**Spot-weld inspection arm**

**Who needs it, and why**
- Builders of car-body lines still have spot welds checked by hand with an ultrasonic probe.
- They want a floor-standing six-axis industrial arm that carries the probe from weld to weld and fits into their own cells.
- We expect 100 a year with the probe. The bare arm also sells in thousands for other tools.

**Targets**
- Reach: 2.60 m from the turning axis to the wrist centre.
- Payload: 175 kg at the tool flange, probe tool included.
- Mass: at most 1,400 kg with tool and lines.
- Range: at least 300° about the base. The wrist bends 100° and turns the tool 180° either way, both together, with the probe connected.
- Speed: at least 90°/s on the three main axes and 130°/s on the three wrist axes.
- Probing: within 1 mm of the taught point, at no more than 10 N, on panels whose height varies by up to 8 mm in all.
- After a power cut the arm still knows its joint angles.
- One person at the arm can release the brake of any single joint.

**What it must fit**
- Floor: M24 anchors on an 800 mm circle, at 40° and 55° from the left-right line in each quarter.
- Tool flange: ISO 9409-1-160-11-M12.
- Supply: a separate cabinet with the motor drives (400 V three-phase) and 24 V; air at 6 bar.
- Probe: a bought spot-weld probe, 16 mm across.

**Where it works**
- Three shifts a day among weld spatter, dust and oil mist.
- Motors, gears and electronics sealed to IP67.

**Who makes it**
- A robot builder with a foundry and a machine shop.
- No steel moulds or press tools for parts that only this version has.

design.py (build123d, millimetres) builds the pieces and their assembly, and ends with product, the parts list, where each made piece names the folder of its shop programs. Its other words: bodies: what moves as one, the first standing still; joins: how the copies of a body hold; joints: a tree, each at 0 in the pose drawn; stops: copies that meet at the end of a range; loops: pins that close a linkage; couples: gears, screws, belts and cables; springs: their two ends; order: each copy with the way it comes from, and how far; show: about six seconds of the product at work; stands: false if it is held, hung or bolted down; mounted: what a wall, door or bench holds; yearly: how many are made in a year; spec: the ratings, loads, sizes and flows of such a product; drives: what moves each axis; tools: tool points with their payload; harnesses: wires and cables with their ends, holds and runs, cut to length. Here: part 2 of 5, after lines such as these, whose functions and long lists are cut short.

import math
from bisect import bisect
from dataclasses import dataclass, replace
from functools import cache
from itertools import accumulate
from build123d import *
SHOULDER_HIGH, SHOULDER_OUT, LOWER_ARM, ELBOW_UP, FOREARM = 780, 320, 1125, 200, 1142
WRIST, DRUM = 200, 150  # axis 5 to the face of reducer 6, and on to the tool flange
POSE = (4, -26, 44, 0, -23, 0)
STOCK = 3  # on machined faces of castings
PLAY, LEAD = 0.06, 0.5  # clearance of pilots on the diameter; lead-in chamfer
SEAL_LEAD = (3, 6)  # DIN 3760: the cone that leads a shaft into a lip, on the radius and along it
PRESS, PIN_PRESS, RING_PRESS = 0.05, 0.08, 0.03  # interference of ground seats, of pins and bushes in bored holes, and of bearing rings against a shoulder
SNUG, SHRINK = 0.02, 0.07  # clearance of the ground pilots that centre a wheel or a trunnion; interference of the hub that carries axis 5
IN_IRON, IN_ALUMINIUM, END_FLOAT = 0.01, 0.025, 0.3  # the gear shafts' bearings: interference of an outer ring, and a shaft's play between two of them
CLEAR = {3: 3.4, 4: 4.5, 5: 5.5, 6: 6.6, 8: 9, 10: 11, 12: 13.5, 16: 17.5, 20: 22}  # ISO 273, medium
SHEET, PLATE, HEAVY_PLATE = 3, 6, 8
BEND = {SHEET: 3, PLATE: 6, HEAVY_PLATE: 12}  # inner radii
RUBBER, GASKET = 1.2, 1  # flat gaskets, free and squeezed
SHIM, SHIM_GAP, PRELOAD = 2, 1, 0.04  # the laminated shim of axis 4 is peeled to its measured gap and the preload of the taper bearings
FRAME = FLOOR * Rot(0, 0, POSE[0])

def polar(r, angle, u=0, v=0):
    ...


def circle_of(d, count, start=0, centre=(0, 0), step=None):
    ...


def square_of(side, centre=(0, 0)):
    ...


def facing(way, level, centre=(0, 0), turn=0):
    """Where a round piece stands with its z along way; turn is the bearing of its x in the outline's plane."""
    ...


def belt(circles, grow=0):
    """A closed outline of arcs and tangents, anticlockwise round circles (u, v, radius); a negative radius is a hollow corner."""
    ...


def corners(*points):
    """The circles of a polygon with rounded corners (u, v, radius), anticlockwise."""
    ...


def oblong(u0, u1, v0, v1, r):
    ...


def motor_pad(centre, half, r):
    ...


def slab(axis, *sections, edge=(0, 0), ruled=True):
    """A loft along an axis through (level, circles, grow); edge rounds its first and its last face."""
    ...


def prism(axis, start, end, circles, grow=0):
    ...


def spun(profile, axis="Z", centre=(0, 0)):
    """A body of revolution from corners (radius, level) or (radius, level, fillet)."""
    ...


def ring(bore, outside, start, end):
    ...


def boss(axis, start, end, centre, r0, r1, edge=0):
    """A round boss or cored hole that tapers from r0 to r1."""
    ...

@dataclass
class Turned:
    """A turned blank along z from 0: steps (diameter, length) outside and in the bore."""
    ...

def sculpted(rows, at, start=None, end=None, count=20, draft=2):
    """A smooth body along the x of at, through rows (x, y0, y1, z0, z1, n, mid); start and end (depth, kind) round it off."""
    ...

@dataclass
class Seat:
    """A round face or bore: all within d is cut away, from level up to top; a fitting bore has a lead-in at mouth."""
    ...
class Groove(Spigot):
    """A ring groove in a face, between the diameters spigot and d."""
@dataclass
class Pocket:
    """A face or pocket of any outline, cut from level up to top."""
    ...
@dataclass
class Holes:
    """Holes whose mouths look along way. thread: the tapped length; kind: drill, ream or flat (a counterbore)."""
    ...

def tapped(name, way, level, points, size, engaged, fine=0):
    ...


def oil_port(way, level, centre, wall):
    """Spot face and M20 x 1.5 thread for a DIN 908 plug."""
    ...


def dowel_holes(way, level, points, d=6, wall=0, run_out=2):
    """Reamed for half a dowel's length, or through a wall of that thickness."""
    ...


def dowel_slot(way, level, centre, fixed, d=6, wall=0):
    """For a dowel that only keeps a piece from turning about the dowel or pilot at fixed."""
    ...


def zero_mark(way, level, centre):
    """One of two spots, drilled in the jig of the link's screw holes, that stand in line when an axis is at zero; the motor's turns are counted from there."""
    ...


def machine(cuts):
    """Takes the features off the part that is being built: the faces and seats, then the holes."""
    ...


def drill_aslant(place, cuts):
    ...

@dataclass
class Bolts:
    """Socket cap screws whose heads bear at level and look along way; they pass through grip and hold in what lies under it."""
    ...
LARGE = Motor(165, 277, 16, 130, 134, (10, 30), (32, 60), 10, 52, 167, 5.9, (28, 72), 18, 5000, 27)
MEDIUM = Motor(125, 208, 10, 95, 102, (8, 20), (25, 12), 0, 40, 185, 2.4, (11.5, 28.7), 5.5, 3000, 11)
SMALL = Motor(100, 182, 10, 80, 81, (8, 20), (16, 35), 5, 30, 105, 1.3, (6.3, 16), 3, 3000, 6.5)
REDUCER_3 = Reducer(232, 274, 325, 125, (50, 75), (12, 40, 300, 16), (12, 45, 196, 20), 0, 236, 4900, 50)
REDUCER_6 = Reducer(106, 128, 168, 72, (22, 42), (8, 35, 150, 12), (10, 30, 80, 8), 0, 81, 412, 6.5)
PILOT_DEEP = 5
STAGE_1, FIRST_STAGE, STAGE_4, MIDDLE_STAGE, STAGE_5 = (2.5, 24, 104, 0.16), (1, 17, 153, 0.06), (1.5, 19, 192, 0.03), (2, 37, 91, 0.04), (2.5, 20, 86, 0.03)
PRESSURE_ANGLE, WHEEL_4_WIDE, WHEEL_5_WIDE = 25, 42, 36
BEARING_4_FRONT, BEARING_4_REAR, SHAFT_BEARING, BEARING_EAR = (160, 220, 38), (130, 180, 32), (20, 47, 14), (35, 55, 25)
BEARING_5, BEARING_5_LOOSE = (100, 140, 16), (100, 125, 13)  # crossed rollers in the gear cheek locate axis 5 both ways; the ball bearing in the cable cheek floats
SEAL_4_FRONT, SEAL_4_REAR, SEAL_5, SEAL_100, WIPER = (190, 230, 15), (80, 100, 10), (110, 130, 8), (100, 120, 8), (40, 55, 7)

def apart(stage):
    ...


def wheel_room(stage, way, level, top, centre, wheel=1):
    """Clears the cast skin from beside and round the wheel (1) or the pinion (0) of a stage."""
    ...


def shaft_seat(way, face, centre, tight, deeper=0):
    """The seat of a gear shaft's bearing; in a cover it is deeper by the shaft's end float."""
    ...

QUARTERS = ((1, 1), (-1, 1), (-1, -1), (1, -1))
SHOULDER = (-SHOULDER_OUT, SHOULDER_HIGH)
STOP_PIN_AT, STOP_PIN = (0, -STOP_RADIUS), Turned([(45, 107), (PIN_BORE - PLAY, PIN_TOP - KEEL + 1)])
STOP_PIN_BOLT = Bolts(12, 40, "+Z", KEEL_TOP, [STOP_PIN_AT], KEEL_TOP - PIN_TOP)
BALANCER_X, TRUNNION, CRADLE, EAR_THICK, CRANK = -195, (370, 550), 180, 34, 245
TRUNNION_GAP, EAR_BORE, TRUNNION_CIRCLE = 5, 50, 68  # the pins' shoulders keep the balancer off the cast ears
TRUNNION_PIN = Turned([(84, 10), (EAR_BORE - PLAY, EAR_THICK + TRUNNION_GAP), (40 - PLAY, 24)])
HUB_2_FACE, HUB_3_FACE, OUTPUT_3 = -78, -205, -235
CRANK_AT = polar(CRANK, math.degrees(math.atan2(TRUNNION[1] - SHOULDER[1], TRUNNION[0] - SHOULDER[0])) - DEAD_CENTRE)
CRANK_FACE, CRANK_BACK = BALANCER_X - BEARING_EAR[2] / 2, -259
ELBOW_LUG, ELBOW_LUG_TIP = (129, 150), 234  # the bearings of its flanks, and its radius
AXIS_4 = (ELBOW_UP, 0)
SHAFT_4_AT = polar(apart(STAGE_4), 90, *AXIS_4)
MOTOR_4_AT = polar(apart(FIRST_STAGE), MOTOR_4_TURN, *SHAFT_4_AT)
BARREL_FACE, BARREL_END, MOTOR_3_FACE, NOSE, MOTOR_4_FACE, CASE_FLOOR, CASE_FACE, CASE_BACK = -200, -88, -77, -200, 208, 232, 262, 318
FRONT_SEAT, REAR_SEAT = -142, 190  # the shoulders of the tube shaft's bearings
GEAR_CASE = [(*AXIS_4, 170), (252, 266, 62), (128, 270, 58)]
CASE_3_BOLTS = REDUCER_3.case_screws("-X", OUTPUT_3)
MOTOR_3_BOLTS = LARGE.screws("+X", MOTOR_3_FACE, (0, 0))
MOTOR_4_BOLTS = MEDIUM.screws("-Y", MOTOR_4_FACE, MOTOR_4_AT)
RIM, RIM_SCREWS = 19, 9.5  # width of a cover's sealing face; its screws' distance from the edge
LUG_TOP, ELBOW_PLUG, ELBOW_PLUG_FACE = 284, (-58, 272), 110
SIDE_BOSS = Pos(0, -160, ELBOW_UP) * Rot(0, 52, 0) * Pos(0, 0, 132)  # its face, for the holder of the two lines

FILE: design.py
TOP_FLAT, TOP_FLAT_AT = 328, (0, 130)  # its four threads take a user's valves
# The barrel swells into the gear case. At each y: its radius, and the round of the shoulder over motor 4
SWELL = [(-125, 113, (205, 16, 100)), (-60, 114, (205, 17, 100)), (0, 115, (206, 20, 99)), (50, 120, (210, 32, 95)), (95, 131, (222, 64, 84)),
         (138, 144, (240, 128, 68)), (172, 154, (251, 208, 58)), (196, 160, (254, 252, 55)), (226, 164, (253, 266, 56))]
MOTOR_3_WAY = oblong(-86, 86, -86, 86, 12)
SIDE_FLAT = corners((-118, 0, 2), (-118, 168, 30), (-172, 202, 2), (-172, 0, 2))  # the harness passes between it and the lower arm's buffers
SWELL_WALL, HUB_WEB = 11, (160, 178)
MOTOR_4_BAY = [(y, oblong(60, MOTOR_4_AT[0] + over, MOTOR_4_AT[1] - beside, 400, r)) for y, over, beside, r in ((CASE_FACE, 70, 70, 20), (20, 84, 100, 30))]


def along_rim(circles, count, start):
    path = belt(circles, -RIM_SCREWS)
    return [(round((c := path.position_at((start + k / count) % 1)).X, 1), round(c.Y, 1)) for k in range(count)]


ELBOW_COVER_BOLTS = Bolts(6, 25, "+Y", CASE_FACE + 14, along_rim(GEAR_CASE, 10, 0), 14)
ELBOW_DOWELS = along_rim(GEAR_CASE, 2, 0.25)
CASE_TOOLING = Holes("tooling holes", "+Y", CASE_FACE + STOCK, [(z, x) for z, x in ELBOW_COVER_BOLTS.points if x > 110 and z < 85], 5, 56)
BARREL_PLUGS, DRAIN_4 = [(100, 15), (30, -100)], (90, 35)  # filler and drain of gearbox 3; drain of gearbox 4
OIL_HOLES_3 = Holes("oil holes", "+X", MOTOR_3_FACE + STOCK, circle_of(106, 4, 45), CLEAR[6], 36)
OIL_HOLES_4 = Holes("oil holes", "-Y", MOTOR_4_FACE - STOCK, circle_of(76, 4, 45, MOTOR_4_AT), CLEAR[6], 33)


@cache
def elbow_swell():
    with BuildPart() as p:
        add(slab("Y", *((y, [(*AXIS_4, r), shoulder]) for y, r, shoulder in SWELL), ruled=False))
        add(slab("Y", *MOTOR_4_BAY), mode=Mode.SUBTRACT)
        fillet([edge for edge in p.edges(Select.NEW) if edge.center().Y < SWELL[-1][0] - 1], 5)
        add(prism("X", -150, 150, corners((0, TOP_FLAT, 2), (166, TOP_FLAT, 20), (200, 375, 2), (0, 375, 2))), mode=Mode.SUBTRACT)
        add(prism("Z", 30, 370, SIDE_FLAT), mode=Mode.SUBTRACT)
        add(prism("X", MOTOR_3_FACE, 150, MOTOR_3_WAY), mode=Mode.SUBTRACT)
    return p.part


@cache
def elbow_swell_room():
    """The cored room before and behind the web that carries the rear bearing."""
    with BuildPart() as p:
        add(slab("Y", *((y + SWELL_WALL, [(*AXIS_4, r), shoulder], -SWELL_WALL - 10 * (y == 0)) for y, r, shoulder in SWELL[2:]), ruled=False))
        add([boss("Y", *HUB_WEB, AXIS_4, 300, 300), boss("Y", 170, 245, AXIS_4, 109, 106), prism("Y", 170, 245, [(ELBOW_UP, 90, 37), (*SHAFT_4_AT, 37)]),
             slab("Y", *((*s, SWELL_WALL + 2) for s in MOTOR_4_BAY)), prism("Z", TOP_FLAT - 14, 400, oblong(-200, 300, 0, 192, 5)), prism("Z", TOP_FLAT - 30, 400, oblong(-34, 34, 96, 170, 12)),
             prism("X", -150, 150, MOTOR_3_WAY, SWELL_WALL), prism("Z", 30, 370, SIDE_FLAT, SWELL_WALL)], mode=Mode.SUBTRACT)
    return p.part


@cache
def elbow_housing_casting():
    with BuildPart() as p:
        add(elbow_swell())
        add(spun([(0, NOSE - STOCK), (123, NOSE - STOCK), (128, -185, 20), (128, -135, 30), (108, -80), (0, -80)], "Y", AXIS_4))
        add(slab("Y", (MOTOR_4_FACE + STOCK, GEAR_CASE), (CASE_FACE + STOCK, GEAR_CASE), edge=(12, 0)))
        add(spun([(0, BARREL_FACE - STOCK), (178, BARREL_FACE - STOCK), (178, -140, 20), (164, BARREL_END, 8), (0, BARREL_END)], "X"))
        add(slab("Z", (60, oblong(-168, -92, -146, 146, 30)), (140, oblong(-150, -60, -112, 118, 30)), (225, oblong(-106, -40, -92, 100, 26)), ruled=False))  # neck between the barrels
        add(prism("X", BARREL_END - 5, MOTOR_3_FACE + STOCK, motor_pad((0, 0), 80, 24)))
        add(prism("Y", MOTOR_4_FACE + 8, MOTOR_4_FACE - STOCK, motor_pad(MOTOR_4_AT, 61, 16)))
        add(slab("Z", (175, oblong(-128, -100, -190, -135, 10)), (LUG_TOP, oblong(-131, -84, -194, -120, 10)), edge=(0, 3)))  # lug for the dress pack
        add([boss("X", 55, ELBOW_PLUG_FACE, ELBOW_PLUG, 23, 20), SIDE_BOSS * slab("Z", (-12, oblong(-14, 14, -24, 24, 9)), (0, oblong(-12, 12, -22, 22, 7)))])
        stop = corners((*polar(166, ELBOW_LUG[0]), 2), (*polar(ELBOW_LUG_TIP, ELBOW_LUG[0]), 4), (*polar(ELBOW_LUG_TIP, ELBOW_LUG[1]), 4), (*polar(166, ELBOW_LUG[1]), 2))
        add(slab("X", (BARREL_FACE + 2, stop), (BARREL_FACE + 48, stop)))  # meets the buffers of axis 3
        # Cored rooms
        flange = OUTPUT_3 + REDUCER_3.flange[1] - STOCK
        add(spun([(0, -210), (161, -210), (161, flange), (134, flange), (134, -106), (36, -106), (36, -70), (0, -70)], "X"), mode=Mode.SUBTRACT)
        add(spun([(0, -210), (107, -210), (107, FRONT_SEAT - STOCK), (102, FRONT_SEAT - STOCK), (104, 146, 20), (82, 172), (82, REAR_SEAT + STOCK), (87, REAR_SEAT + STOCK), (87, 250), (0, 250)], "Y", AXIS_4), mode=Mode.SUBTRACT)
        add(slab("Y", (CASE_FACE + 9, GEAR_CASE, -RIM), (CASE_FLOOR + STOCK, GEAR_CASE, -RIM - 1), edge=(0, 4)), mode=Mode.SUBTRACT)
        add(elbow_swell_room(), mode=Mode.SUBTRACT)
        recess = spun([(35, 241), (35.5, CASE_FLOOR - 4, 2), (84, CASE_FLOOR - 4, 2), (85, 241)], "Y", SHAFT_4_AT)  # keeps the raw floor 6 from the first wheel
        add(recess - boss("Y", 170, 245, AXIS_4, 104, 104), mode=Mode.SUBTRACT)
        in_neck = [(-88, 140, 12), (0, 0, -151), (92, 140, 12)]
        add(slab("X", (-70, [*in_neck, (78, 186, 10), (-74, 186, 10)]), (-121, [*in_neck, (82, 158, 9), (-78, 158, 9)]), edge=(0, 5)), mode=Mode.SUBTRACT)
    return p.part


def elbow_housing_cuts():
    flange = OUTPUT_3 + REDUCER_3.flange[1]
    return [
        Seat("barrel face", "-X", BARREL_FACE, BARREL_FACE - 2 * STOCK, 362),
        Seat("room for reducer 3", "-X", flange, BARREL_FACE, REDUCER_3.rim + 4),
        Seat("pilot of reducer 3", "-X", OUTPUT_3 + REDUCER_3.length + 2, flange, REDUCER_3.body, mouth=flange),
        Seat("datum bore", "-X", MOTOR_3_FACE - 7, -107, 78),  # the motor's pilot is centred on it
        Pocket("pad of motor 3", "+X", MOTOR_3_FACE, MOTOR_3_FACE + STOCK + 1, [(-57, -57, 26), (57, -57, 26), (57, 57, 26), (-70, 57, 26)]),
        Seat("pilot of motor 3", "+X", MOTOR_3_FACE - 8, MOTOR_3_FACE, LARGE.pilot, mouth=MOTOR_3_FACE),
        Seat("nose", "-Y", NOSE, NOSE - 2 * STOCK, 252, AXIS_4),
        Seat("front seal seat", "-Y", NOSE + SEAL_4_FRONT[2], NOSE, SEAL_4_FRONT[1], AXIS_4, NOSE),
        Seat("front bearing seat", "-Y", FRONT_SEAT, NOSE + SEAL_4_FRONT[2], BEARING_4_FRONT[1] - RING_PRESS, AXIS_4, NOSE + SEAL_4_FRONT[2]),
        Seat("pilot of motor 4", "-Y", MOTOR_4_FACE + 7, MOTOR_4_FACE - STOCK, MEDIUM.pilot, MOTOR_4_AT),
        Pocket("pad of motor 4", "-Y", MOTOR_4_FACE, MOTOR_4_FACE - STOCK - 1, motor_pad(MOTOR_4_AT, 66, 26)),
        Pocket("cover face", "+Y", CASE_FACE, CASE_FACE + 2 * STOCK, GEAR_CASE, 3),
        Seat("hub face", "+Y", CASE_FLOOR, CASE_FLOOR + 2 * STOCK, 218, AXIS_4), Seat("boss face", "+Y", CASE_FLOOR, CASE_FLOOR + 2 * STOCK, 78, SHAFT_4_AT),
        Seat("rear bearing seat", "+Y", REAR_SEAT, CASE_FLOOR, BEARING_4_REAR[1] - RING_PRESS, AXIS_4, CASE_FLOOR),
        *shaft_seat("+Y", CASE_FLOOR, SHAFT_4_AT, IN_IRON),
        Seat("way for the pinion", "+Y", MOTOR_4_FACE, CASE_FLOOR + STOCK + 1, 36, MOTOR_4_AT),
        *oil_port("+X", ELBOW_PLUG_FACE, ELBOW_PLUG, 42)[1:], *(cut for c in BARREL_PLUGS for cut in oil_port("+X", BARREL_END - 1, c, 17)),
        CASE_3_BOLTS.tapped("case screws 3"), MOTOR_3_BOLTS.tapped("motor screws 3"), MOTOR_4_BOLTS.tapped("motor screws 4"), OIL_HOLES_3, OIL_HOLES_4, CASE_TOOLING, ELBOW_COVER_BOLTS.tapped("cover screws"),
        dowel_holes("+Y", CASE_FACE, ELBOW_DOWELS), tapped("threads in the flat", "+Z", TOP_FLAT, square_of(40, TOP_FLAT_AT), 10, 12),
        zero_mark("+Y", 178, (0, BARREL_FACE + 7)), zero_mark("-Z", ELBOW_UP - 127, (0, NOSE + 7)),
        BRACKETS["elbow"].screws.tapped("bracket screws"), LINE_BLOCK_BOLTS.tapped("lug screws"), DRESS_PLATE_BOLTS.tapped("dress plate screws"),
    ]


def make_elbow_housing():
    with BuildPart() as p:
        add(elbow_housing_casting())
        machine(elbow_housing_cuts())
        for place in (SIDE_BOSS, BARREL_HOLDER):
            drill_aslant(place, [LINE_HOLDER_BOLT.tapped("holder screw")])
    return p.part


COVER_CEILING = CASE_BACK - 22


@cache
def elbow_cover_casting():
    with BuildPart() as p:
        add(slab("Y", (CASE_FACE - STOCK, GEAR_CASE), (CASE_FACE + 18, GEAR_CASE, -1.5), (CASE_BACK, GEAR_CASE, -27), edge=(0, 10)))
        add(slab("Y", (CASE_FACE - 9, GEAR_CASE, 1 - RIM), (COVER_CEILING, GEAR_CASE, -RIM - 1), (CASE_BACK - 9, GEAR_CASE, -33)), mode=Mode.SUBTRACT)
        add([boss("Y", CASE_BACK - 5, COVER_CEILING - STOCK, SHAFT_4_AT, 37, 35), boss("Y", CASE_BACK - 5, COVER_CEILING + 4, AXIS_4, 67, 65), boss("Y", CASE_BACK - 5, COVER_CEILING + 4, DRAIN_4, 19, 17)])
        add([boss("Y", CASE_BACK + 1, COVER_CEILING, AXIS_4, 24, 26), boss("Y", COVER_CEILING - 5, COVER_CEILING + 11, SHAFT_4_AT, 20.5, 19.5, 3)], mode=Mode.SUBTRACT)
    return p.part


def elbow_cover_cuts():
    return [
        Pocket("sealing face", "-Y", CASE_FACE, CASE_FACE - 2 * STOCK, GEAR_CASE, 8),
        Seat("boss face", "-Y", COVER_CEILING, COVER_CEILING - 2 * STOCK, 84, SHAFT_4_AT), *shaft_seat("-Y", COVER_CEILING, SHAFT_4_AT, IN_ALUMINIUM, END_FLOAT),
        Seat("seal seat", "-Y", COVER_CEILING + 4 + SEAL_4_REAR[2], COVER_CEILING + 3, SEAL_4_REAR[1], AXIS_4, COVER_CEILING + 4),
        Seat("way for the hub", "+Y", COVER_CEILING + 3 + SEAL_4_REAR[2], CASE_BACK + 0.5, 84, AXIS_4),
        dowel_holes("-Y", CASE_FACE, ELBOW_DOWELS[:1]), dowel_slot("-Y", CASE_FACE, *ELBOW_DOWELS[::-1]),
        *ELBOW_COVER_BOLTS.clear("cover screws", 30), GUIDE_TUBE_BOLTS.tapped("guide tube screws"), *oil_port("+Y", CASE_BACK - 1, DRAIN_4, 17),
    ]


def make_elbow_cover():
    with BuildPart() as p:
        add(elbow_cover_casting())
        machine(elbow_cover_cuts())
    return p.part


# ---------------------------------------------------------------- tube shaft
WRIST_ROOT, ROOT_R, ROOT_SPIGOT, TUBE_FLANGE = 522, 112, 140, 22
TUBE_FRONT, TUBE_REAR, COLLAR = WRIST_ROOT - FOREARM, REAR_SEAT + BEARING_4_REAR[2] + PILOT_DEEP, -206
INNER_SEAT = FRONT_SEAT - BEARING_4_FRONT[2]
TUBE_CLIP = (12, -568)  # x and y of the boss inside it that the wrist's cables are clipped to
HOSE_PAD, HOSE_PAD_Y = 107, -512
TUBE_WINDOW = corners((-452, 0, 14), (-405, -46, 20), (-295, -46, 20), (-240, 0, 14), (-295, 46, 20), (-405, 46, 20))
ROOT_BOLTS = Bolts(10, 45, "+Y", TUBE_FRONT + TUBE_FLANGE, circle_of(200, 10, 144, step=28), TUBE_FLANGE)
ROOT_DOWEL = polar(96, 90)
WHEEL_4_BOLTS = Bolts(10, 60, "+Y", TUBE_REAR + 45, circle_of(107, 12, 15), 45)
REAR_R, FRONT_R, TRACK_R = (BEARING_4_REAR[0] + PRESS) / 2, (BEARING_4_FRONT[0] + PRESS) / 2, SEAL_4_FRONT[0] / 2
# What lathe and grinder leave of each end: corners (radius, y), from the end inward
TUBE_REAR_TURNED = [(REAR_R - LEAD, TUBE_REAR), (REAR_R, TUBE_REAR - LEAD), (REAR_R, REAR_SEAT - 4), (REAR_R + 2, REAR_SEAT - 4), (70, REAR_SEAT - 24), (78, FRONT_SEAT + 4), (FRONT_R, FRONT_SEAT), (FRONT_R, INNER_SEAT),
                    (TRACK_R - SEAL_LEAD[0], INNER_SEAT), (TRACK_R, INNER_SEAT - SEAL_LEAD[1]), (TRACK_R, COLLAR), (ROOT_R + 4, COLLAR)]
TUBE_FRONT_TURNED = [(ROOT_SPIGOT / 2 - LEAD, TUBE_FRONT - 4), ((ROOT_SPIGOT - PLAY) / 2, TUBE_FRONT - 4 + LEAD), ((ROOT_SPIGOT - PLAY) / 2, TUBE_FRONT), (ROOT_R + 4, TUBE_FRONT)]
FLANGE_BACK_TURNED = [(r, ROOT_BOLTS.level + y) for r, y in ((ROOT_R + 1, 0), (91, 0), (91, 7), (ROOT_R + 1, 7))]  # under the screws' heads


@cache
def tube_shaft_casting():
    with BuildPart() as p:
        add(spun([(58, TUBE_FRONT - 7), (73, TUBE_FRONT - 7), (73, TUBE_FRONT - STOCK), (ROOT_R, TUBE_FRONT - STOCK), (ROOT_R, ROOT_BOLTS.level + STOCK, 2), (84, ROOT_BOLTS.level + STOCK, 6), (94, -250, 30), (108, -226, 6), (108, COLLAR + STOCK),
                  (98, COLLAR + STOCK), (98, INNER_SEAT + STOCK), (83, INNER_SEAT + STOCK), (83, FRONT_SEAT), (80.5, FRONT_SEAT + 8), (72.5, REAR_SEAT - 24), (68, REAR_SEAT), (68, TUBE_REAR + STOCK),
                  (41, TUBE_REAR + STOCK), (41, 180, 30), (58, 135, 30), (66, -200, 30), (82, -260, 30), (73, -572, 20), (58, -596, 12)], "Y"))
        add(slab("X", (76, oblong(TUBE_CLIP[1] - 11, TUBE_CLIP[1] + 11, -10, 30, 6)), (TUBE_CLIP[0], oblong(TUBE_CLIP[1] - 9, TUBE_CLIP[1] + 9, -8, 28, 5))))
        add(slab("X", (40, oblong(HOSE_PAD_Y - 26, HOSE_PAD_Y + 26, -66, 66, 10)), (HOSE_PAD, oblong(HOSE_PAD_Y - 21, HOSE_PAD_Y + 21, -64, 64, 8))) - boss("Y", -600, -400, (0, 0), 76, 76))
        add(slab("X", (30, TUBE_WINDOW), (120, TUBE_WINDOW, 3)), mode=Mode.SUBTRACT)
    return p.part


def tube_shaft_cuts():
    clip = CLIPS["tube"].screw
    return [Holes("way for the driver", "-X", -88, clip.points, 13.5, 22), clip.tapped("clip screw"), *ROOT_BOLTS.clear("wrist screws"), WHEEL_4_BOLTS.tapped("wheel screws"), HOSE_CLAMPS["tube"].screws.tapped("clamp screws"),
            dowel_holes("-Y", TUBE_FRONT, [ROOT_DOWEL], 12, run_out=0), zero_mark("-Z", -108, (0, COLLAR - 7))]


def make_tube_shaft():
    with BuildPart() as p:
        add(tube_shaft_casting())
        for turned, out in ((TUBE_REAR_TURNED, 10), (TUBE_FRONT_TURNED, -10)):
            end = turned[0][1]
            add(spun([(0, end), *turned, (turned[-1][0], end + out), (0, end + out)], "Y"), mode=Mode.SUBTRACT)
        add(spun(FLANGE_BACK_TURNED, "Y"), mode=Mode.SUBTRACT)
        machine(tube_shaft_cuts())
    return p.part


# ---------------------------------------------------------------- wrist fork and its covers; the origin is the wrist centre
SHAFT_5_AT = (apart(STAGE_5), 0)
MIDDLE_AT = (SHAFT_5_AT[0] + apart(MIDDLE_STAGE), 0)
MOTOR_5_AT = (MIDDLE_AT[0] + apart(FIRST_STAGE), 0)
GAP, CHEEK, GEAR_FACE, MOTOR_5_FACE, CABLE_COVER_TOP = 86, 110, -140, -88, 167
BEARING_5_FACE = GAP + SEAL_100[2] + 2 + BEARING_5[2]  # also the floor of the gear room
GEAR_CEILING, SECOND_HUB = -BEARING_5_FACE - WHEEL_5_WIDE - 22, (64, 14)
HUB_CEILING = GEAR_CEILING - SECOND_HUB[1]  # over the second wheel's hub
# The crossed roller bearing stands proud of its seat, so that the retainer clamps its outer ring. The bend wheel nips the inner ring
# against the seal sleeve, which is lapped to length for its bearing
PROUD, NIP = 0.1, 0.01
BEARING_5_SHOULDER, LOOSE_SHOULDER = BEARING_5_FACE + PROUD - BEARING_5[2], CHEEK - BEARING_5_LOOSE[2] - 2
RETAINER = Turned([(168, 10)], [(SEAL_5[1], 10)])
RETAINER_BOLTS = Bolts(5, 16, "-X", -BEARING_5_FACE - PROUD - 4.5, circle_of(154, 12, 15), 4.5)
# The room of motors 5 and 6 is tight: a bulkhead with a cable gland shuts the root, and a cover the tilt housing
GLAND = Turned([(36, 13), (44, 4)], [(16, 17)])
BULKHEAD_SEAT, BULKHEAD_FLOOR = 124, WRIST_ROOT - 18
BULKHEAD = Turned([(BULKHEAD_SEAT + PIN_PRESS, GLAND.outer[0][1])], GLAND.outer[:1])
GEAR_CHEEK = [(0, 0, 133), (265, 0, 101), (372, 0, 66), (265, 0, 101)]
CABLE_CHEEK = [(0, 0, 94), (412, 0, 90)]
MOTOR_5_ROOM = [(292, -56, 13), (420, -56, 13), (462, -18, 22), (462, 18, 22), (420, 56, 13), (292, 56, 13)]
FORK_PLANE = Plane((0, 0, 0), x_dir=(0, 1, 0), z_dir=(0, 0, 1))
FORK_ROWS = [(120, -102, 118, -84, 84, 5), (260, -106, 126, -96, 96, 5), (380, -107, 128, -100, 100, 4), (450, -107, 119, -104, 104, 2.8), (500, -107, 107, -107, 107, 2)]
GEAR_COVER_BOLTS = Bolts(6, 25, "-X", GEAR_FACE - 14, along_rim(GEAR_CHEEK, 10, 0.02), 14)
MOTOR_5_BOLTS = replace(MEDIUM.screws("+X", MOTOR_5_FACE, MOTOR_5_AT), length=25)  # longer, for the aluminium
GEAR_DOWELS = along_rim(GEAR_CHEEK, 2, 0.17)
FORK_TOOLING = Holes("tooling holes", "-X", GEAR_FACE - STOCK, [(y, z) for y, z in GEAR_COVER_BOLTS.points if y < 160], 5, 60)
CABLE_COVER_BOLTS = Bolts(6, 30, "+X", CHEEK + 20, along_rim(CABLE_CHEEK, 8, 0.045), 20)
ROOT_TOOLING = Holes("tooling holes", "+Y", 290, [(35, 35), (-35, 35), (-35, -35), (48, 8)], CLEAR[6], 40)
TOOLING_PLUGS = tapped("plug threads", "+Y", MOTOR_5_ROOM[0][0] - MOTOR_5_ROOM[0][2], ROOT_TOOLING.points, 8, 24)  # set screws with thread sealant close them
CROTCH_BOSS, CROTCH_FACE = (20, -34), 246  # its plug closes a port through which the motor's room is tested for leaks
# The tilt housing's pad meets these buffers 2 degrees past the ends of axis 5
WRIST_BUFFERS, WRIST_BUFFER, WRIST_PIN_BORE = [polar(127, a) for a in (30, -30)], Turned([(30, 11)], [(21, 11)]), 18
WRIST_BUFFER_PIN = Turned([(26, 2), *WRIST_BUFFER.inner, (WRIST_PIN_BORE + PRESS, 22)])
WRIST_PLUGS = [(-40, 55), (330, -30)]


@cache
def wrist_fork_casting():
    with BuildPart() as p:
        add(sculpted([(*r, 0) for r in FORK_ROWS], FORK_PLANE, count=12, draft=0))
        add(spun([(0, 488), (ROOT_R, 488, 4), (ROOT_R, WRIST_ROOT + STOCK), (0, WRIST_ROOT + STOCK)], "Y"))
        add(prism("Z", -150, 150, oblong(-GAP - 1, GAP + 1, -150, 262, 62)), mode=Mode.SUBTRACT)
        add([slab("Z", (s * 62, oblong(-GAP + 6, GAP - 6, 100, 256, 58)), (s * 108, oblong(-GAP + 4, GAP - 4, 100, 318, 58))) for s in (1, -1)], mode=Mode.SUBTRACT)  # scoops at the crotch
        add(slab("X", (-GAP, GEAR_CHEEK, 1), (GEAR_FACE - STOCK, GEAR_CHEEK), edge=(8, 0)))
        add(slab("X", (GAP, CABLE_CHEEK, 1), (CHEEK + STOCK, CABLE_CHEEK), edge=(7, 0)))
        add(spun([(0, CROTCH_FACE), (20, CROTCH_FACE), (22, CROTCH_FACE - 5, 2), (29, CROTCH_FACE - 5, 2), (31, 268), (0, 268)], "Y", CROTCH_BOSS))
        # Cored rooms
        add(slab("X", (GEAR_FACE - 9, GEAR_CHEEK, -RIM), (-BEARING_5_FACE - STOCK, GEAR_CHEEK, -RIM - 1), edge=(0, 2)), mode=Mode.SUBTRACT)
        add(slab("X", (CHEEK + 9, MOTOR_5_ROOM), (MOTOR_5_FACE - STOCK, MOTOR_5_ROOM), edge=(0, 3)), mode=Mode.SUBTRACT)
        add(boss("Y", WRIST_ROOT + 9, 400, (0, 0), 58, 60), mode=Mode.SUBTRACT)
        add(prism("X", MOTOR_5_FACE - 8, MOTOR_5_FACE + STOCK, motor_pad(MOTOR_5_AT, 60, 18)))
        add([boss("X", -120, 120, (0, 0), 57, 57), boss("X", -120, -80, MOTOR_5_AT, 28, 28)], mode=Mode.SUBTRACT)
    return p.part


def wrist_fork_cuts():
    cuts = [
        Seat("root face", "+Y", WRIST_ROOT, WRIST_ROOT + 2 * STOCK, 2 * ROOT_R + 6), Seat("root pilot", "+Y", WRIST_ROOT - 4.2, WRIST_ROOT, ROOT_SPIGOT, mouth=WRIST_ROOT),
        Seat("bulkhead seat", "+Y", BULKHEAD_FLOOR, WRIST_ROOT - 4.2, BULKHEAD_SEAT, mouth=WRIST_ROOT - 4.2),
        Pocket("gear cover face", "-X", GEAR_FACE, GEAR_FACE - 2 * STOCK, GEAR_CHEEK, 3), Pocket("cable cover face", "+X", CHEEK, CHEEK + 2 * STOCK, CABLE_CHEEK, 3),
        *(wheel_room(stage, "-X", -BEARING_5_FACE, GEAR_FACE, c) for stage, c in ((STAGE_5, (0, 0)), (FIRST_STAGE, MIDDLE_AT))), Seat("pinion room", "-X", -BEARING_5_FACE, GEAR_FACE, 70, SHAFT_5_AT),
        Seat("pilot of motor 5", "-X", MOTOR_5_FACE + STOCK + 1, -BEARING_5_FACE - 2 * STOCK, MEDIUM.pilot, MOTOR_5_AT),
        Pocket("pad of motor 5", "+X", MOTOR_5_FACE, MOTOR_5_FACE + STOCK + 1, motor_pad(MOTOR_5_AT, 63.5, 26)),
        tapped("root screws", "+Y", WRIST_ROOT, ROOT_BOLTS.points, ROOT_BOLTS.size, ROOT_BOLTS.length - ROOT_BOLTS.grip),
        replace(MOTOR_5_BOLTS.tapped("motor screws 5"), thread=17, depth=19), GEAR_COVER_BOLTS.tapped("gear cover screws"), CABLE_COVER_BOLTS.tapped("cable cover screws"), CLIPS["cheek"].screw.tapped("clip screw"),
        dowel_holes("-X", GEAR_FACE, GEAR_DOWELS), dowel_slot("+Y", WRIST_ROOT, ROOT_DOWEL, (0, 0), 12), ROOT_TOOLING, TOOLING_PLUGS, FORK_TOOLING, *oil_port("-Y", CROTCH_FACE, CROTCH_BOSS, 33)[1:],
        *(Seat("pilot of the buffer pin", "+X", GAP - 1, CHEEK, WRIST_PIN_BORE, c) for c in WRIST_BUFFERS), zero_mark("-Y", -95, (0, GAP + 11)),
        RETAINER_BOLTS.tapped("retainer screws"),
    ]
    for way, s, bearing, seal, shoulder, mouth in (("+X", 1, BEARING_5_LOOSE, SEAL_100, LOOSE_SHOULDER, CHEEK), ("-X", -1, BEARING_5, SEAL_5, BEARING_5_SHOULDER, BEARING_5_FACE)):
        cuts += [Seat("bearing seat", way, s * shoulder, s * mouth, bearing[1] + SNUG, mouth=s * mouth), Seat("seal seat", way, s * (GAP - 1), s * shoulder, seal[1], mouth=s * shoulder)]  # the first at the middle of H7
    for c in (SHAFT_5_AT, MIDDLE_AT):
        cuts += shaft_seat("-X", -BEARING_5_FACE, c, IN_ALUMINIUM)
    return cuts


def make_wrist_fork():
    with BuildPart() as p:
        add(wrist_fork_casting())
        machine(wrist_fork_cuts())
    return p.part


@cache
def gear_cover_casting():
    with BuildPart() as p:
        add(slab("X", (GEAR_FACE + STOCK, GEAR_CHEEK), (GEAR_FACE - 16, GEAR_CHEEK, -1.5), (GEAR_CEILING - 7, GEAR_CHEEK, -18), edge=(0, 8)))
        add([boss("X", GEAR_CEILING - 4, HUB_CEILING - 21, SHAFT_5_AT, 54, 35, 5), boss("X", GEAR_CEILING - 4, GEAR_CEILING - 21, MIDDLE_AT, 44, 35, 5)])
        add(slab("X", (GEAR_FACE + 9, GEAR_CHEEK, 1 - RIM), (GEAR_CEILING + STOCK, GEAR_CHEEK, -RIM - 1), edge=(0, 2)), mode=Mode.SUBTRACT)
        add(boss("X", GEAR_CEILING + 9, HUB_CEILING + STOCK, SHAFT_5_AT, 32, 31, 3), mode=Mode.SUBTRACT)
        add([boss("X", GEAR_CEILING - 4, GEAR_CEILING - 19, c, 19, 17) for c in WRIST_PLUGS])
    return p.part


def gear_cover_cuts():
    cuts = [Pocket("sealing face", "+X", GEAR_FACE, GEAR_FACE + 2 * STOCK, GEAR_CHEEK, 8)]
    cuts += [*(wheel_room(MIDDLE_STAGE, "+X", GEAR_CEILING, GEAR_FACE, c, wheel) for wheel, c in enumerate((MIDDLE_AT, SHAFT_5_AT))), Seat("hub room", "+X", HUB_CEILING, GEAR_CEILING, SECOND_HUB[0] + 6, SHAFT_5_AT)]
    for face, c in ((GEAR_CEILING, MIDDLE_AT), (HUB_CEILING, SHAFT_5_AT)):
        cuts += shaft_seat("+X", face, c, IN_ALUMINIUM, END_FLOAT)
    for c in WRIST_PLUGS:
        cuts += oil_port("-X", GEAR_CEILING - 16, c, 16 + STOCK)
    return cuts + [dowel_holes("+X", GEAR_FACE, GEAR_DOWELS[:1]), dowel_slot("+X", GEAR_FACE, *GEAR_DOWELS[::-1]), *GEAR_COVER_BOLTS.clear("cover screws", 22)]


def make_gear_cover():
    with BuildPart() as p:
        add(gear_cover_casting())
        machine(gear_cover_cuts())
    return p.part


CABLE_COVER_CROWN = [(12, 0, 72), (392, 0, 56)]


@cache
def cable_cover_casting():
    rim = CHEEK + GASKET
    with BuildPart() as p:
        add(slab("X", (rim - STOCK, CABLE_CHEEK), (rim + 24, [(2, 0, 89), (409, 0, 83)]), (CABLE_COVER_TOP, CABLE_COVER_CROWN), ruled=False, edge=(0, 12)))
        add(slab("X", (rim - 9, CABLE_CHEEK, 1 - RIM), (rim + 22, CABLE_CHEEK, -RIM - 1), (CABLE_COVER_TOP - 7, CABLE_COVER_CROWN, -5)), mode=Mode.SUBTRACT)
        add([boss("X", CABLE_COVER_TOP - 4, CABLE_COVER_TOP - 30, c, 12, 10, 3) for c in HOSE_CLAMPS["wrist"].screws.points])
    return p.part


def cable_cover_cuts():
    rim = CHEEK + GASKET
    return [Pocket("sealing face", "-X", rim, rim - 2 * STOCK, CABLE_CHEEK, 8), *CABLE_COVER_BOLTS.clear("cover screws", 30), HOSE_CLAMPS["wrist"].screws.tapped("clamp screws", 30 + GASKET)]


def make_cable_cover():
    with BuildPart() as p:
        add(cable_cover_casting())
        machine(cable_cover_cuts())
    return p.part


# ---------------------------------------------------------------- tilt housing
TILT_SIDE, MOTOR_6_FACE, TRUNNION_SPIGOT, CABLE_BORE = 83, -105, 56, 46
CASE_6_BOLTS = REDUCER_6.case_screws("-Y", -WRIST)
MOTOR_6_BOLTS = SMALL.screws("+Y", MOTOR_6_FACE, (0, 0))
WHEEL_5_BOLTS = Bolts(10, 60, "-X", -TILT_SIDE - 48, circle_of(78, 12, 15), 48)
WRIST_TRUNNION_BOLTS = Bolts(8, 45, "+X", BEARING_5_FACE + 5, circle_of(78, 4, 45), BEARING_5_FACE + 5 - TILT_SIDE)
TILT_BACK, TILT_COVER_TOP, TILT_REAR = 66, 86, oblong(-66, 66, -72, 72, 26)
TILT_COVER_BOLTS = Bolts(5, 16, "+Y", TILT_BACK + 7, [(a * 36, b * 64.5) for a, b in QUARTERS], 7)


@cache
def tilt_housing_casting():
    face = -WRIST + REDUCER_6.flange[1] - STOCK
    with BuildPart() as p:
        add(spun([(0, face), (84, face), (84, -128, 10), (72, -100), (0, -100)], "Y"))
        add(slab("Y", (-132, oblong(-68, 68, -68, 68, 40)), (-70, oblong(-72, 72, -78, 78, 26)), (20, oblong(-72, 72, -78, 78, 26)), (TILT_BACK + STOCK, TILT_REAR)))
        add(boss("X", -TILT_SIDE - STOCK, TILT_SIDE + STOCK, (0, 0), 56, 56))
        add(slab("X", (58, oblong(-134, -94, -45, 45, 5)), (TILT_SIDE - 2, oblong(-134, -94, -45, 45, 5)), edge=(0, 2)))  # meets the buffers of axis 5
        add(slab("Y", (80, motor_pad((0, 0), 57, 14)), (MOTOR_6_FACE - 2, motor_pad((0, 0), 56, 14)), edge=(0, 2)), mode=Mode.SUBTRACT)
        add(prism("Y", MOTOR_6_FACE - 6, MOTOR_6_FACE + STOCK, motor_pad((0, 0), 48.5, 14)))
        add([boss("Y", -170, -130, (0, 0), 61, 61), boss("Y", -92, -120, (0, 0), 37, 37)], mode=Mode.SUBTRACT)  # the web between them takes the fixture's screws, and is milled out
        add(boss("X", 0, 100, (0, 0), CABLE_BORE / 2, CABLE_BORE / 2), mode=Mode.SUBTRACT)
    return p.part

def tilt_housing_cuts():
    face, floor = -WRIST + REDUCER_6.flange[1], -WRIST + REDUCER_6.length + 1
    cuts = [
        Seat("face for reducer 6", "-Y", face, face - 2 * STOCK, 174), Seat("pilot of reducer 6", "-Y", floor, face, REDUCER_6.body, mouth=face),
        Seat("pilot of motor 6", "-Y", MOTOR_6_FACE + STOCK + 1, floor, SMALL.pilot, mouth=floor),
        Pocket("cover face", "+Y", TILT_BACK, TILT_BACK + 2 * STOCK, TILT_REAR, 3), TILT_COVER_BOLTS.tapped("cover screws"),
        Pocket("pad of motor 6", "+Y", MOTOR_6_FACE, MOTOR_6_FACE + STOCK + 1, motor_pad((0, 0), 53, 26)),
        CASE_6_BOLTS.tapped("case screws 6"), MOTOR_6_BOLTS.tapped("motor screws 6"), WHEEL_5_BOLTS.tapped("wheel screws"), WRIST_TRUNNION_BOLTS.tapped("trunnion screws"),
        zero_mark("+X", TILT_SIDE - 2, (-103, 0)), zero_mark("-Z", -84, (0, face + 7)),
    ]
    for way, s in (("+X", 1), ("-X", -1)):
        cuts += [Seat("trunnion face", way, s * TILT_SIDE, s * (TILT_SIDE + 2 * STOCK), 118), Seat("trunnion pilot", way, s * (TILT_SIDE - PILOT_DEEP), s * TILT_SIDE, TRUNNION_SPIGOT, mouth=s * TILT_SIDE)]
    return cuts


def make_tilt_housing():
    with BuildPart() as p:
        add(tilt_housing_casting())
        machine(tilt_housing_cuts())
    return p.part


@cache
def tilt_cover_casting():
    """The lid over the end of motor 6."""
    rim = TILT_BACK + GASKET
    with BuildPart() as p:
        add(slab("Y", (rim - STOCK, TILT_REAR), (TILT_COVER_TOP, TILT_REAR, -1), edge=(0, 8)))
        add(slab("Y", (rim - 9, motor_pad((0, 0), 57, 14)), (TILT_COVER_TOP - 6, motor_pad((0, 0), 55, 14)), edge=(0, 3)), mode=Mode.SUBTRACT)
    return p.part


def tilt_cover_cuts():
    rim = TILT_BACK + GASKET
    return [Pocket("sealing face", "-Y", rim, rim - 2 * STOCK, TILT_REAR, 8), *TILT_COVER_BOLTS.clear("cover screws", TILT_COVER_TOP - TILT_COVER_BOLTS.level)]


def make_tilt_cover():
    with BuildPart() as p:
        add(tilt_cover_casting())
        machine(tilt_cover_cuts())
    return p.part


# ---------------------------------------------------------------- balancer but for its rear end; the origin lies between its trunnions, y away from the arm
CRANK_POSED = Vector(polar(CRANK, math.degrees(math.atan2(*CRANK_AT[::-1])) + POSE[1], *SHOULDER))
SPAN = (Vector(TRUNNION) - CRANK_POSED).length  # from the trunnions to the link pin
BALANCER = FRAME * Pos(BALANCER_X, *TRUNNION) * Rot(math.degrees(math.atan2(TRUNNION[1] - CRANK_POSED.Y, TRUNNION[0] - CRANK_POSED.X)), 0, 0)
POT_NOSE, POT_FLOOR, POT_MOUTH, POT_R, POT_FLANGE = -370, -356, 150, 146, 174
EAR_LONG, EAR_WIDE, EYE_WIDE, ROD_LONG = 76, 36, 24, 518
ROD_THREAD, ROD_PITCH, ROD_ENGAGED, JAM_NUT = 24, 2, 28, (36, 12)
ROD = Turned([(ROD_THREAD, 43), (21, 4), (40 - PLAY, ROD_LONG), (24 - PLAY, 14), (16, 6), (20, 27)], track=40 - PLAY)
PISTON = Turned([(126, 8), (164, 4), (212, 4), (268, 16)], [(40.5, 12), (24, 20)])
ROD_START = EAR_LONG - ROD_ENGAGED - SPAN
PISTON_START = ROD_START + sum(length for _, length in ROD.outer[:3]) - PISTON.inner[0][1]
# Wire, outside, coils, free length, and the height of its step on floor and piston. Together they pull 14.5 kN at the dead centre and 25 kN at both ends of the range, which is 6.1 kN m.
# They are preset and shot-peened, with ground ends
SPRINGS = {"outer": (22, 260, 8, 810, 0), "middle": (18, 204, 10, 790, 4), "inner": (14, 158, 12.5, 750, 8)}
SPRING_GRADE = "51CrV4, 1500 MPa"  # EN 10089, quenched and tempered
BUSH, BUSH_FLANGE = (40, 44, 26), (53, 2)  # ISO 3547, lined with PTFE: it runs dry, and has its bore once it is pressed in
TRUNNION_FACE, POT_HUB = CRADLE - TRUNNION_GAP - BUSH_FLANGE[1] - 0.5, POT_FLOOR + 16
GUIDE_SEAT, GUIDE_COLLAR, GUIDE_LONG, GUIDE_MOUTH = 60, 11, 180, WIPER[2] + BUSH_FLANGE[1]
ROD_GUIDE = Turned([(76, GUIDE_COLLAR), (GUIDE_SEAT + PIN_PRESS, POT_HUB - POT_NOSE), (GUIDE_SEAT - 2, GUIDE_LONG - GUIDE_COLLAR - POT_HUB + POT_NOSE)],
                   [(WIPER[1], GUIDE_MOUTH), (BUSH[1], GUIDE_LONG - GUIDE_MOUTH)])  # a bush at each end carries the rod and keeps the piston off the wall
ROD_GUIDE_PLACE = BALANCER * facing("+Y", POT_NOSE - GUIDE_COLLAR)
BUSHES = [BALANCER * facing("+X", TRUNNION_FACE), BALANCER * facing("-X", -TRUNNION_FACE), ROD_GUIDE_PLACE * facing("-Z", GUIDE_MOUTH), ROD_GUIDE_PLACE * facing("+Z", GUIDE_LONG)]
POT_EYE, POT_EYE_TOP = (0, -110), 160  # for a lifting eye
POT_VENTS = Holes("vent holes", "+Y", POT_HUB, circle_of(108, 8), CLEAR[6], 36)
COVER_VENTS = Holes("vent holes", "+Y", POT_MOUTH + 42, circle_of(110, 4, 45), CLEAR[6], 12)
JACK_THREAD = Holes("jack thread", "+Y", POT_MOUTH + 42, [(0, 0)], 10, 17, 13)  # a screw here takes the springs' load off the link pin for fitting and changing
POT_BOLTS = Bolts(10, 30, "+Y", POT_MOUTH + 13, circle_of(324, 8, 22.5), 13)


@cache
def balancer_housing_casting():
    with BuildPart() as p:
        add(spun([(0, POT_NOSE - STOCK), (62, POT_NOSE - STOCK), (POT_R, POT_FLOOR - 11, 18), (POT_R, POT_MOUTH - 26, 8), (POT_FLANGE, POT_MOUTH - 24, 4), (POT_FLANGE, POT_MOUTH + STOCK), (0, POT_MOUTH + STOCK)], "Y"))
        add([*(boss("X", 0, s * (TRUNNION_FACE + STOCK), (0, 0), 52, 38) for s in (1, -1)), boss("Z", POT_R - 6, POT_EYE_TOP, POT_EYE, 20, 17, 2)])
        seats = [(d / 2 + lean, POT_HUB - y) for (d, _), ends in zip(PISTON.outer, ((0, 8), (8, 12), (12, 16))) for lean, y in zip((-1, 0), ends)]
        add(spun([(0, -410), (GUIDE_SEAT / 2 - STOCK, -410), (GUIDE_SEAT / 2 - STOCK, POT_HUB), *seats, (POT_R - 8, POT_FLOOR, 6), (POT_R - 8, 160), (0, 160)], "Y"), mode=Mode.SUBTRACT)
    return p.part


def balancer_housing_cuts():
    cuts = [Seat("mouth", "+Y", POT_MOUTH, POT_MOUTH + 2 * STOCK, 2 * POT_FLANGE + 6), POT_BOLTS.tapped("cover screws", 26), POT_VENTS,
            Seat("nose", "-Y", POT_NOSE, POT_NOSE - 2 * STOCK, 82), Seat("rod guide seat", "-Y", POT_HUB + 1, POT_NOSE, GUIDE_SEAT, mouth=POT_NOSE), tapped("lifting thread", "+Z", POT_EYE_TOP, [POT_EYE], 12, 22)]
    for way, s in (("+X", 1), ("-X", -1)):
        face = s * TRUNNION_FACE
        cuts += [Seat("trunnion face", way, face, face + 2 * s * STOCK, 84), Seat("trunnion bush seat", way, face - s * (BUSH[2] - 1), face, BUSH[1], mouth=face)]
    return cuts


def make_balancer_housing():
    with BuildPart() as p:
        add(balancer_housing_casting())
        machine(balancer_housing_cuts())
    return p.part


@cache
def balancer_cover_casting():
    y = POT_MOUTH
    return spun([(0, y + 32), (70, y + 32, 12), (136, y + 8, 6), (138, y - STOCK), (POT_FLANGE + 1, y - STOCK), (POT_FLANGE, y + 14, 3), (146, y + 14, 6), (76, y + 42, 14), (0, y + 42)], "Y")


def balancer_cover_cuts():
    return [Seat("joint face", "-Y", POT_MOUTH, POT_MOUTH - 2 * STOCK, 2 * POT_FLANGE + 18), *POT_BOLTS.clear("cover screws", 2), COVER_VENTS, JACK_THREAD]


def make_balancer_cover():
    with BuildPart() as p:
        add(balancer_cover_casting())
        machine(balancer_cover_cuts())
    return p.part


def finished(blank, cuts=()):
    """A turned or milled blank with its holes and pockets."""
    with BuildPart() as p:
        add(blank.solid())
        machine(cuts)
    return p.part


@dataclass
class Milled:
    """A blank of one outline, from start to end along an axis."""
    axis: str
    start: float
    end: float
    outline: list

    def solid(self):
        return prism(self.axis, self.start, self.end, self.outline)


LINK_EAR = Milled("X", -EAR_WIDE / 2, EAR_WIDE / 2, [(0, 0, 42), (EAR_LONG - 3, -20, 3), (EAR_LONG - 3, 20, 3)])
EYE_SHOULDER = 2 - EYE_WIDE / 2
LINK_EAR_CUTS = [*(Pocket("eye", way, s * EYE_WIDE / 2, s * EAR_WIDE / 2, oblong(-56, 36, -56, 56, 12)) for way, s in (("+X", 1), ("-X", -1))),
                 Seat("bearing seat", "+X", EYE_SHOULDER, EYE_WIDE / 2, BEARING_EAR[1] - PRESS, mouth=EYE_WIDE / 2), Seat("shoulder", "+X", EYE_SHOULDER - 3, EYE_SHOULDER, 51),
                 tapped("rod thread", "+Y", EAR_LONG, [(0, 0)], ROD_THREAD, ROD_ENGAGED, ROD_PITCH)]
# The link pin slides in from the arm's outer side; a screw through it clamps the bearing's inner ring against the arm.
LINK_PIN, LINK_WASHER = Turned([(46, 8), (BEARING_EAR[0] - 0.03, 75)], [(21, 83)]), Turned([(44, 8)], [(21, 8)])
LINK_BOLT = Bolts(20, 120, "-X", CRANK_BACK - LINK_PIN.outer[0][1], [CRANK_AT], CRANK_FACE - CRANK_BACK + LINK_PIN.outer[0][1] + BEARING_EAR[2] + LINK_WASHER.length)


def make_link_ear():
    return finished(LINK_EAR, LINK_EAR_CUTS)


def make_link_pin():
    return finished(LINK_PIN)


def make_balancer_rod():
    return finished(ROD)


def make_rod_guide():
    return finished(ROD_GUIDE)


def make_piston():
    return finished(PISTON)


TRUNNION_PIN_CUTS = [Holes("screw holes", "-Z", 0, circle_of(TRUNNION_CIRCLE, 4, 45), CLEAR[8], 11)]


def make_trunnion_pin():
    return finished(TRUNNION_PIN, TRUNNION_PIN_CUTS)


STOP_PIN_CUTS = [tapped("thread", "+Z", STOP_PIN.length, [(0, 0)], STOP_PIN_BOLT.size, STOP_PIN_BOLT.length - STOP_PIN_BOLT.grip)]


def make_stop_pin():
    return finished(STOP_PIN, STOP_PIN_CUTS)


@cache
def make_wrist_buffer_pin():
    return finished(WRIST_BUFFER_PIN)


def spring_seat(spring):
    return POT_FLOOR + SPRINGS[spring][4]


def fitted(spring):
    return round(PISTON_START + PISTON.length - PISTON.outer[-1][1] - SPRINGS[spring][4] - spring_seat(spring), 2)


def coil_spring(spring):
    wire, outside = SPRINGS[spring][:2]
    return ring(outside - 2 * wire, outside, 0, fitted(spring))


def make_outer_spring():
    return coil_spring("outer")


def make_middle_spring():
    return coil_spring("middle")


def make_inner_spring():
    return coil_spring("inner")


# ---------------------------------------------------------------- gears
@dataclass
class Gear:
    """A turned blank with involute teeth from start to end; a tooth points along +x."""
    blank: Turned
    module: float
    teeth: int
    start: float
    end: float
    backlash: float

    def flanks(self, count=5, under=1.25, over=1.3):
        """Points (radius, bearing) up both involutes of the first gap, from so many modules under the pitch circle to so many over it."""
        pitch = self.module * self.teeth / 2
        base, tip = pitch * math.cos(math.radians(PRESSURE_ANGLE)), pitch + over * self.module
        involute = lambda r: math.tan(math.acos(base / r)) - math.acos(base / r)
        half = lambda r: math.degrees((math.pi * self.module / 2 + self.backlash) / (2 * pitch) + involute(r) - involute(pitch))
        low = max(base, pitch - under * self.module)
        return [[(r, 180 / self.teeth + s * half(r)) for r in (low + (tip - low) * k / (count - 1) for k in range(count))] for s in (1, -1)]

    def gap(self):
        root, flanks = self.module * (self.teeth / 2 - 1.25), [[polar(*p) for p in flank] for flank in self.flanks()]
        floor = [flanks[0][0], *(polar(root, bearing) for (r, bearing), *_ in self.flanks() if r > root + 0.001), flanks[1][0]]
        with BuildSketch(Plane.XY.offset(self.start)) as gap:
            with BuildLine():
                for flank in flanks:
                    Spline(flank) if self.teeth < 40 else ThreePointArc(flank[::2])
                Polyline(floor)
                Line(flanks[0][-1], flanks[1][-1])
            make_face()
        return Solid.extrude(gap.sketch.face(), (0, 0, self.end - self.start))

    def solid(self):
        gap = self.gap()
        return self.blank.solid().cut(*[Rot(0, 0, k * 360 / self.teeth) * gap for k in range(self.teeth)])


def gear(stage, wheel, wide, before=(), after=(), bore=None, track=None):
    """The pinion (wheel = 0) or the wheel (1) of a stage, with the turned steps before and after its teeth."""
    module, teeth, start = stage[0], stage[1 + wheel], sum(length for _, length in before)
    return Gear(Turned([*before, (module * (teeth + 2), wide), *after], bore, track), module, teeth, start, start + wide, stage[3] / 2)


JOURNAL, WHEEL_SEAT, SECOND_SEAT = (SHAFT_BEARING[0] + 0.012, SHAFT_BEARING[2]), 24, 42
WRIST_SPIGOT, WHEEL_JOURNAL = (TRUNNION_SPIGOT - SNUG, PILOT_DEEP - 1), (BEARING_5[0] - 0.01, BEARING_5_FACE + PROUD - NIP - TILT_SIDE)  # h5
TRUNNION_JOURNAL = (BEARING_5_LOOSE[0] + 0.01, CHEEK - 1 - TILT_SIDE)  # k5
PINION_1 = gear(STAGE_1, 0, 24, after=[(50, 30)], bore=[(LARGE.shaft[0], 54)])
PINION_1_SCREW = Holes("set screw", "+Y", 25, [(40, 0)], 6, 14, 11)
# DIN 6885 A, by the seat: width, height, length, and depth in shaft and hub. The wheels are shrunk on as well: the second wheel's fit alone holds 700 N m, against a peak of 415
KEY = {WHEEL_SEAT: (6, 6, 14, 3.5, 2.8), SECOND_SEAT: (12, 8, 28, 5, 3.3)}
KEYWAY_1, KEYWAY, SECOND_KEYWAY = (LARGE.key, LARGE.shaft[0] / 2 + 3.3), *((key[0], d / 2 + key[4]) for d, key in KEY.items())  # DIN 6885: width, and depth from the axis
CENTRE_WHEEL, CENTRE_WHEEL_UNDER = gear(STAGE_1, 1, 22, bore=[(140, 3), (104, 12), (136, 7)]), 314
CENTRE_WHEEL_BOLTS = Bolts(6, 25, "+Z", 15, circle_of(122, 8), 12)
MOTOR_PINION, PINION_REACH = gear(FIRST_STAGE, 0, 16, after=[(13.6, 10), (18, 3), (14.03, 24)]), 41  # chilled, and set into the motor's shaft for good
FIRST_WHEEL = gear(FIRST_STAGE, 1, 14, after=[(36, 2)], bore=[(WHEEL_SEAT, 16)])
SECOND_WHEEL = gear(MIDDLE_STAGE, 1, 14, [SECOND_HUB], [(54, 2)], [(SECOND_SEAT, SECOND_HUB[1] + 16)])
ROLL_PINION = gear(STAGE_4, 0, WHEEL_4_WIDE + 2, [JOURNAL, (WHEEL_SEAT, 2)], [(WHEEL_SEAT + PRESS, 18), JOURNAL])
BEND_PINION = gear(STAGE_5, 0, WHEEL_5_WIDE + 2, [JOURNAL, (26, 2)], [(SECOND_SEAT + SHRINK, SECOND_WHEEL.blank.length), (26, 2), JOURNAL])
MIDDLE_SHAFT = gear(MIDDLE_STAGE, 0, 14, [JOURNAL, (WHEEL_SEAT + PRESS, 18), (32, WHEEL_5_WIDE - 12)], [(26, 2), JOURNAL])
ROLL_KEY, BEND_KEY, MIDDLE_KEY = ROLL_PINION.end + 8, BEND_PINION.end + SECOND_WHEEL.blank.length / 2, 24  # the keys' middles along their shafts
WHEEL_4 = gear(STAGE_4, 1, WHEEL_4_WIDE, [(144, 29 - SHIM_GAP)], [(SEAL_4_REAR[0], 22)], [(BEARING_4_REAR[0] + PRESS + SNUG, PILOT_DEEP - SHIM_GAP), (68, WHEEL_4_WIDE + 46)], SEAL_4_REAR[0])
WHEEL_5 = gear(STAGE_5, 1, WHEEL_5_WIDE, [WRIST_SPIGOT, WHEEL_JOURNAL, (SEAL_5[0], 3 - PROUD + NIP)], bore=[(40, WHEEL_5_WIDE + 36)])
WRIST_TRUNNION = Turned([WRIST_SPIGOT, TRUNNION_JOURNAL, (106, 8)], [(CABLE_BORE, 38)], TRUNNION_JOURNAL[0])
SEAL_SLEEVE = Turned([(SEAL_5[0], BEARING_5_SHOULDER - TILT_SIDE)], [(BEARING_5[0] + SNUG, BEARING_5_SHOULDER - TILT_SIDE)], SEAL_5[0], (1, 2))


def passing(bolts, joint_face, blank):
    """Clearance holes of a ring of screws in a turned piece whose joint face lies at that z."""
    level = joint_face + bolts.grip
    return Bolts(bolts.size, bolts.length, "+Z", level, bolts.points, bolts.grip).clear("screw holes", blank.length - level)


CENTRE_WHEEL_CUTS = CENTRE_WHEEL_BOLTS.clear("screw holes")
WHEEL_4_CUTS = passing(WHEEL_4_BOLTS, PILOT_DEEP - SHIM_GAP, WHEEL_4.blank)
WHEEL_5_CUTS = [Groove("room for the retainer", "-Z", WHEEL_5.start + RETAINER.length - 1, WHEEL_5.start, RETAINER.outer[0][0] + 6, SEAL_5[0]), *passing(WHEEL_5_BOLTS, PILOT_DEEP - 1, WHEEL_5.blank)]
RETAINER_CUTS = passing(RETAINER_BOLTS, 0, RETAINER)
WRIST_TRUNNION_CUTS = passing(WRIST_TRUNNION_BOLTS, PILOT_DEEP - 1, WRIST_TRUNNION)


def keyseat(middle, d=WHEEL_SEAT):
    """The seat of a key in a shaft, on its +x side."""
    wide, _, long, sunk, _ = KEY[d]
    return Pocket("keyseat", "+X", d / 2 - sunk, d / 2 + 1, [(0, middle + s * (long - wide) / 2, wide / 2) for s in (-1, 1)])


def keyed(wheel, keyway, cuts=()):
    """A wheel with a keyway on its +x side."""
    with BuildPart() as p:
        add(wheel.solid())
        Box(keyway[1], keyway[0], wheel.blank.length, align=(Align.MIN, Align.CENTER, Align.MIN), mode=Mode.SUBTRACT)
        machine(cuts)
    return p.part


def make_swing_pinion():
    return keyed(PINION_1, KEYWAY_1, [PINION_1_SCREW])


def make_centre_wheel():
    return finished(CENTRE_WHEEL, CENTRE_WHEEL_CUTS)


@cache
def make_motor_pinion():
    return finished(MOTOR_PINION)


@cache
def make_first_wheel():
    return keyed(FIRST_WHEEL, KEYWAY)


def make_second_wheel():
    return keyed(SECOND_WHEEL, SECOND_KEYWAY)


def make_roll_pinion():
    return finished(ROLL_PINION, [keyseat(ROLL_KEY)])


def make_bend_pinion():
    return finished(BEND_PINION, [keyseat(BEND_KEY, SECOND_SEAT)])


def make_middle_shaft():
    return finished(MIDDLE_SHAFT, [keyseat(MIDDLE_KEY)])


def make_roll_wheel():
    return finished(WHEEL_4, WHEEL_4_CUTS)


def make_bend_wheel():
    return finished(WHEEL_5, WHEEL_5_CUTS)


def make_wrist_trunnion():
    return finished(WRIST_TRUNNION, WRIST_TRUNNION_CUTS)


def make_bearing_retainer():
    return finished(RETAINER, RETAINER_CUTS)


def make_seal_sleeve():
    return finished(SEAL_SLEEVE)


def make_wrist_bulkhead():
    return finished(BULKHEAD)


# ---------------------------------------------------------------- sheet pieces
@dataclass
class Flange:
    """A leg folded square from the edge start to end of a sheet, up (1) or down (-1). Its openings are given along that edge and out from the sheet's underside."""
    start: tuple
    end: tuple
    high: float
    up: int = 1
    openings: tuple = ()

    def root(self, thick):
        return BEND[thick] + thick * (self.up > 0)

    def leg(self, thick, longer=0):
        with BuildSketch() as leg:
            with Locations((0, self.root(thick) - longer)):
                Rectangle(math.dist(self.start, self.end), self.high - self.root(thick) + longer, align=Align.MIN)
            fillet(leg.vertices().group_by(Axis.Y)[-1], 4)
            for opening in self.openings:
                add(opening_face(opening), mode=Mode.SUBTRACT)
        return leg.sketch.face()

    def solid(self, thick):
        along = (Vector(self.end) - Vector(self.start)).normalized()
        out, middle = along.cross(Vector(0, 0, 1)), Vector(*self.start, self.up * self.root(thick))
        with BuildPart() as p:
            revolve(Face(Wire.make_polygon([(*self.start, 0), (*self.end, 0), (*self.end, thick), (*self.start, thick)])), Axis(middle, along * -self.up), 90)
            plane = Plane(Vector(self.start) + out * (BEND[thick] + thick * (self.up < 0)), along, out * self.up)
            extrude(plane * self.leg(thick), thick)
        return p.part


def opening_face(circles):
    """One circle is a round hole, several are a slot or window."""
    return Face(belt(circles)) if len(circles) > 1 else Pos(*circles[0][:2]) * Face(Wire.make_circle(circles[0][2]))


def round_holes(points, d):
    return [[(*p, d / 2)] for p in points]


@dataclass
class Folded:
    """A sheet on z = 0: corners (u, v) or (u, v, radius) anticlockwise, openings and flanges."""
    outline: list
    openings: list
    flanges: tuple = ()
    thick: float = SHEET

    def face(self):
        with BuildSketch() as flat:
            Polygon([c[:2] for c in self.outline], align=None)
            for u, v, r in (c for c in self.outline if len(c) == 3):
                fillet(flat.vertices().sort_by_distance((u, v, 0))[0], r)
            for opening in self.openings:
                add(opening_face(opening), mode=Mode.SUBTRACT)
        return flat.sketch.face()

    def solid(self):
        return Solid.extrude(self.face(), (0, 0, self.thick)).fuse(*[f.solid(self.thick) for f in self.flanges])


@dataclass
class Cutout:
    """A flat piece on z = 0, outlined by circles."""
    outline: list
    openings: list
    thick: float

    def face(self):
        return Face(belt(self.outline), [opening_face(o).outer_wire() for o in self.openings])

    def solid(self):
        return Solid.extrude(self.face(), (0, 0, self.thick))


def grown(circles, by):
    return [(u, v, r + by) for u, v, r in circles]
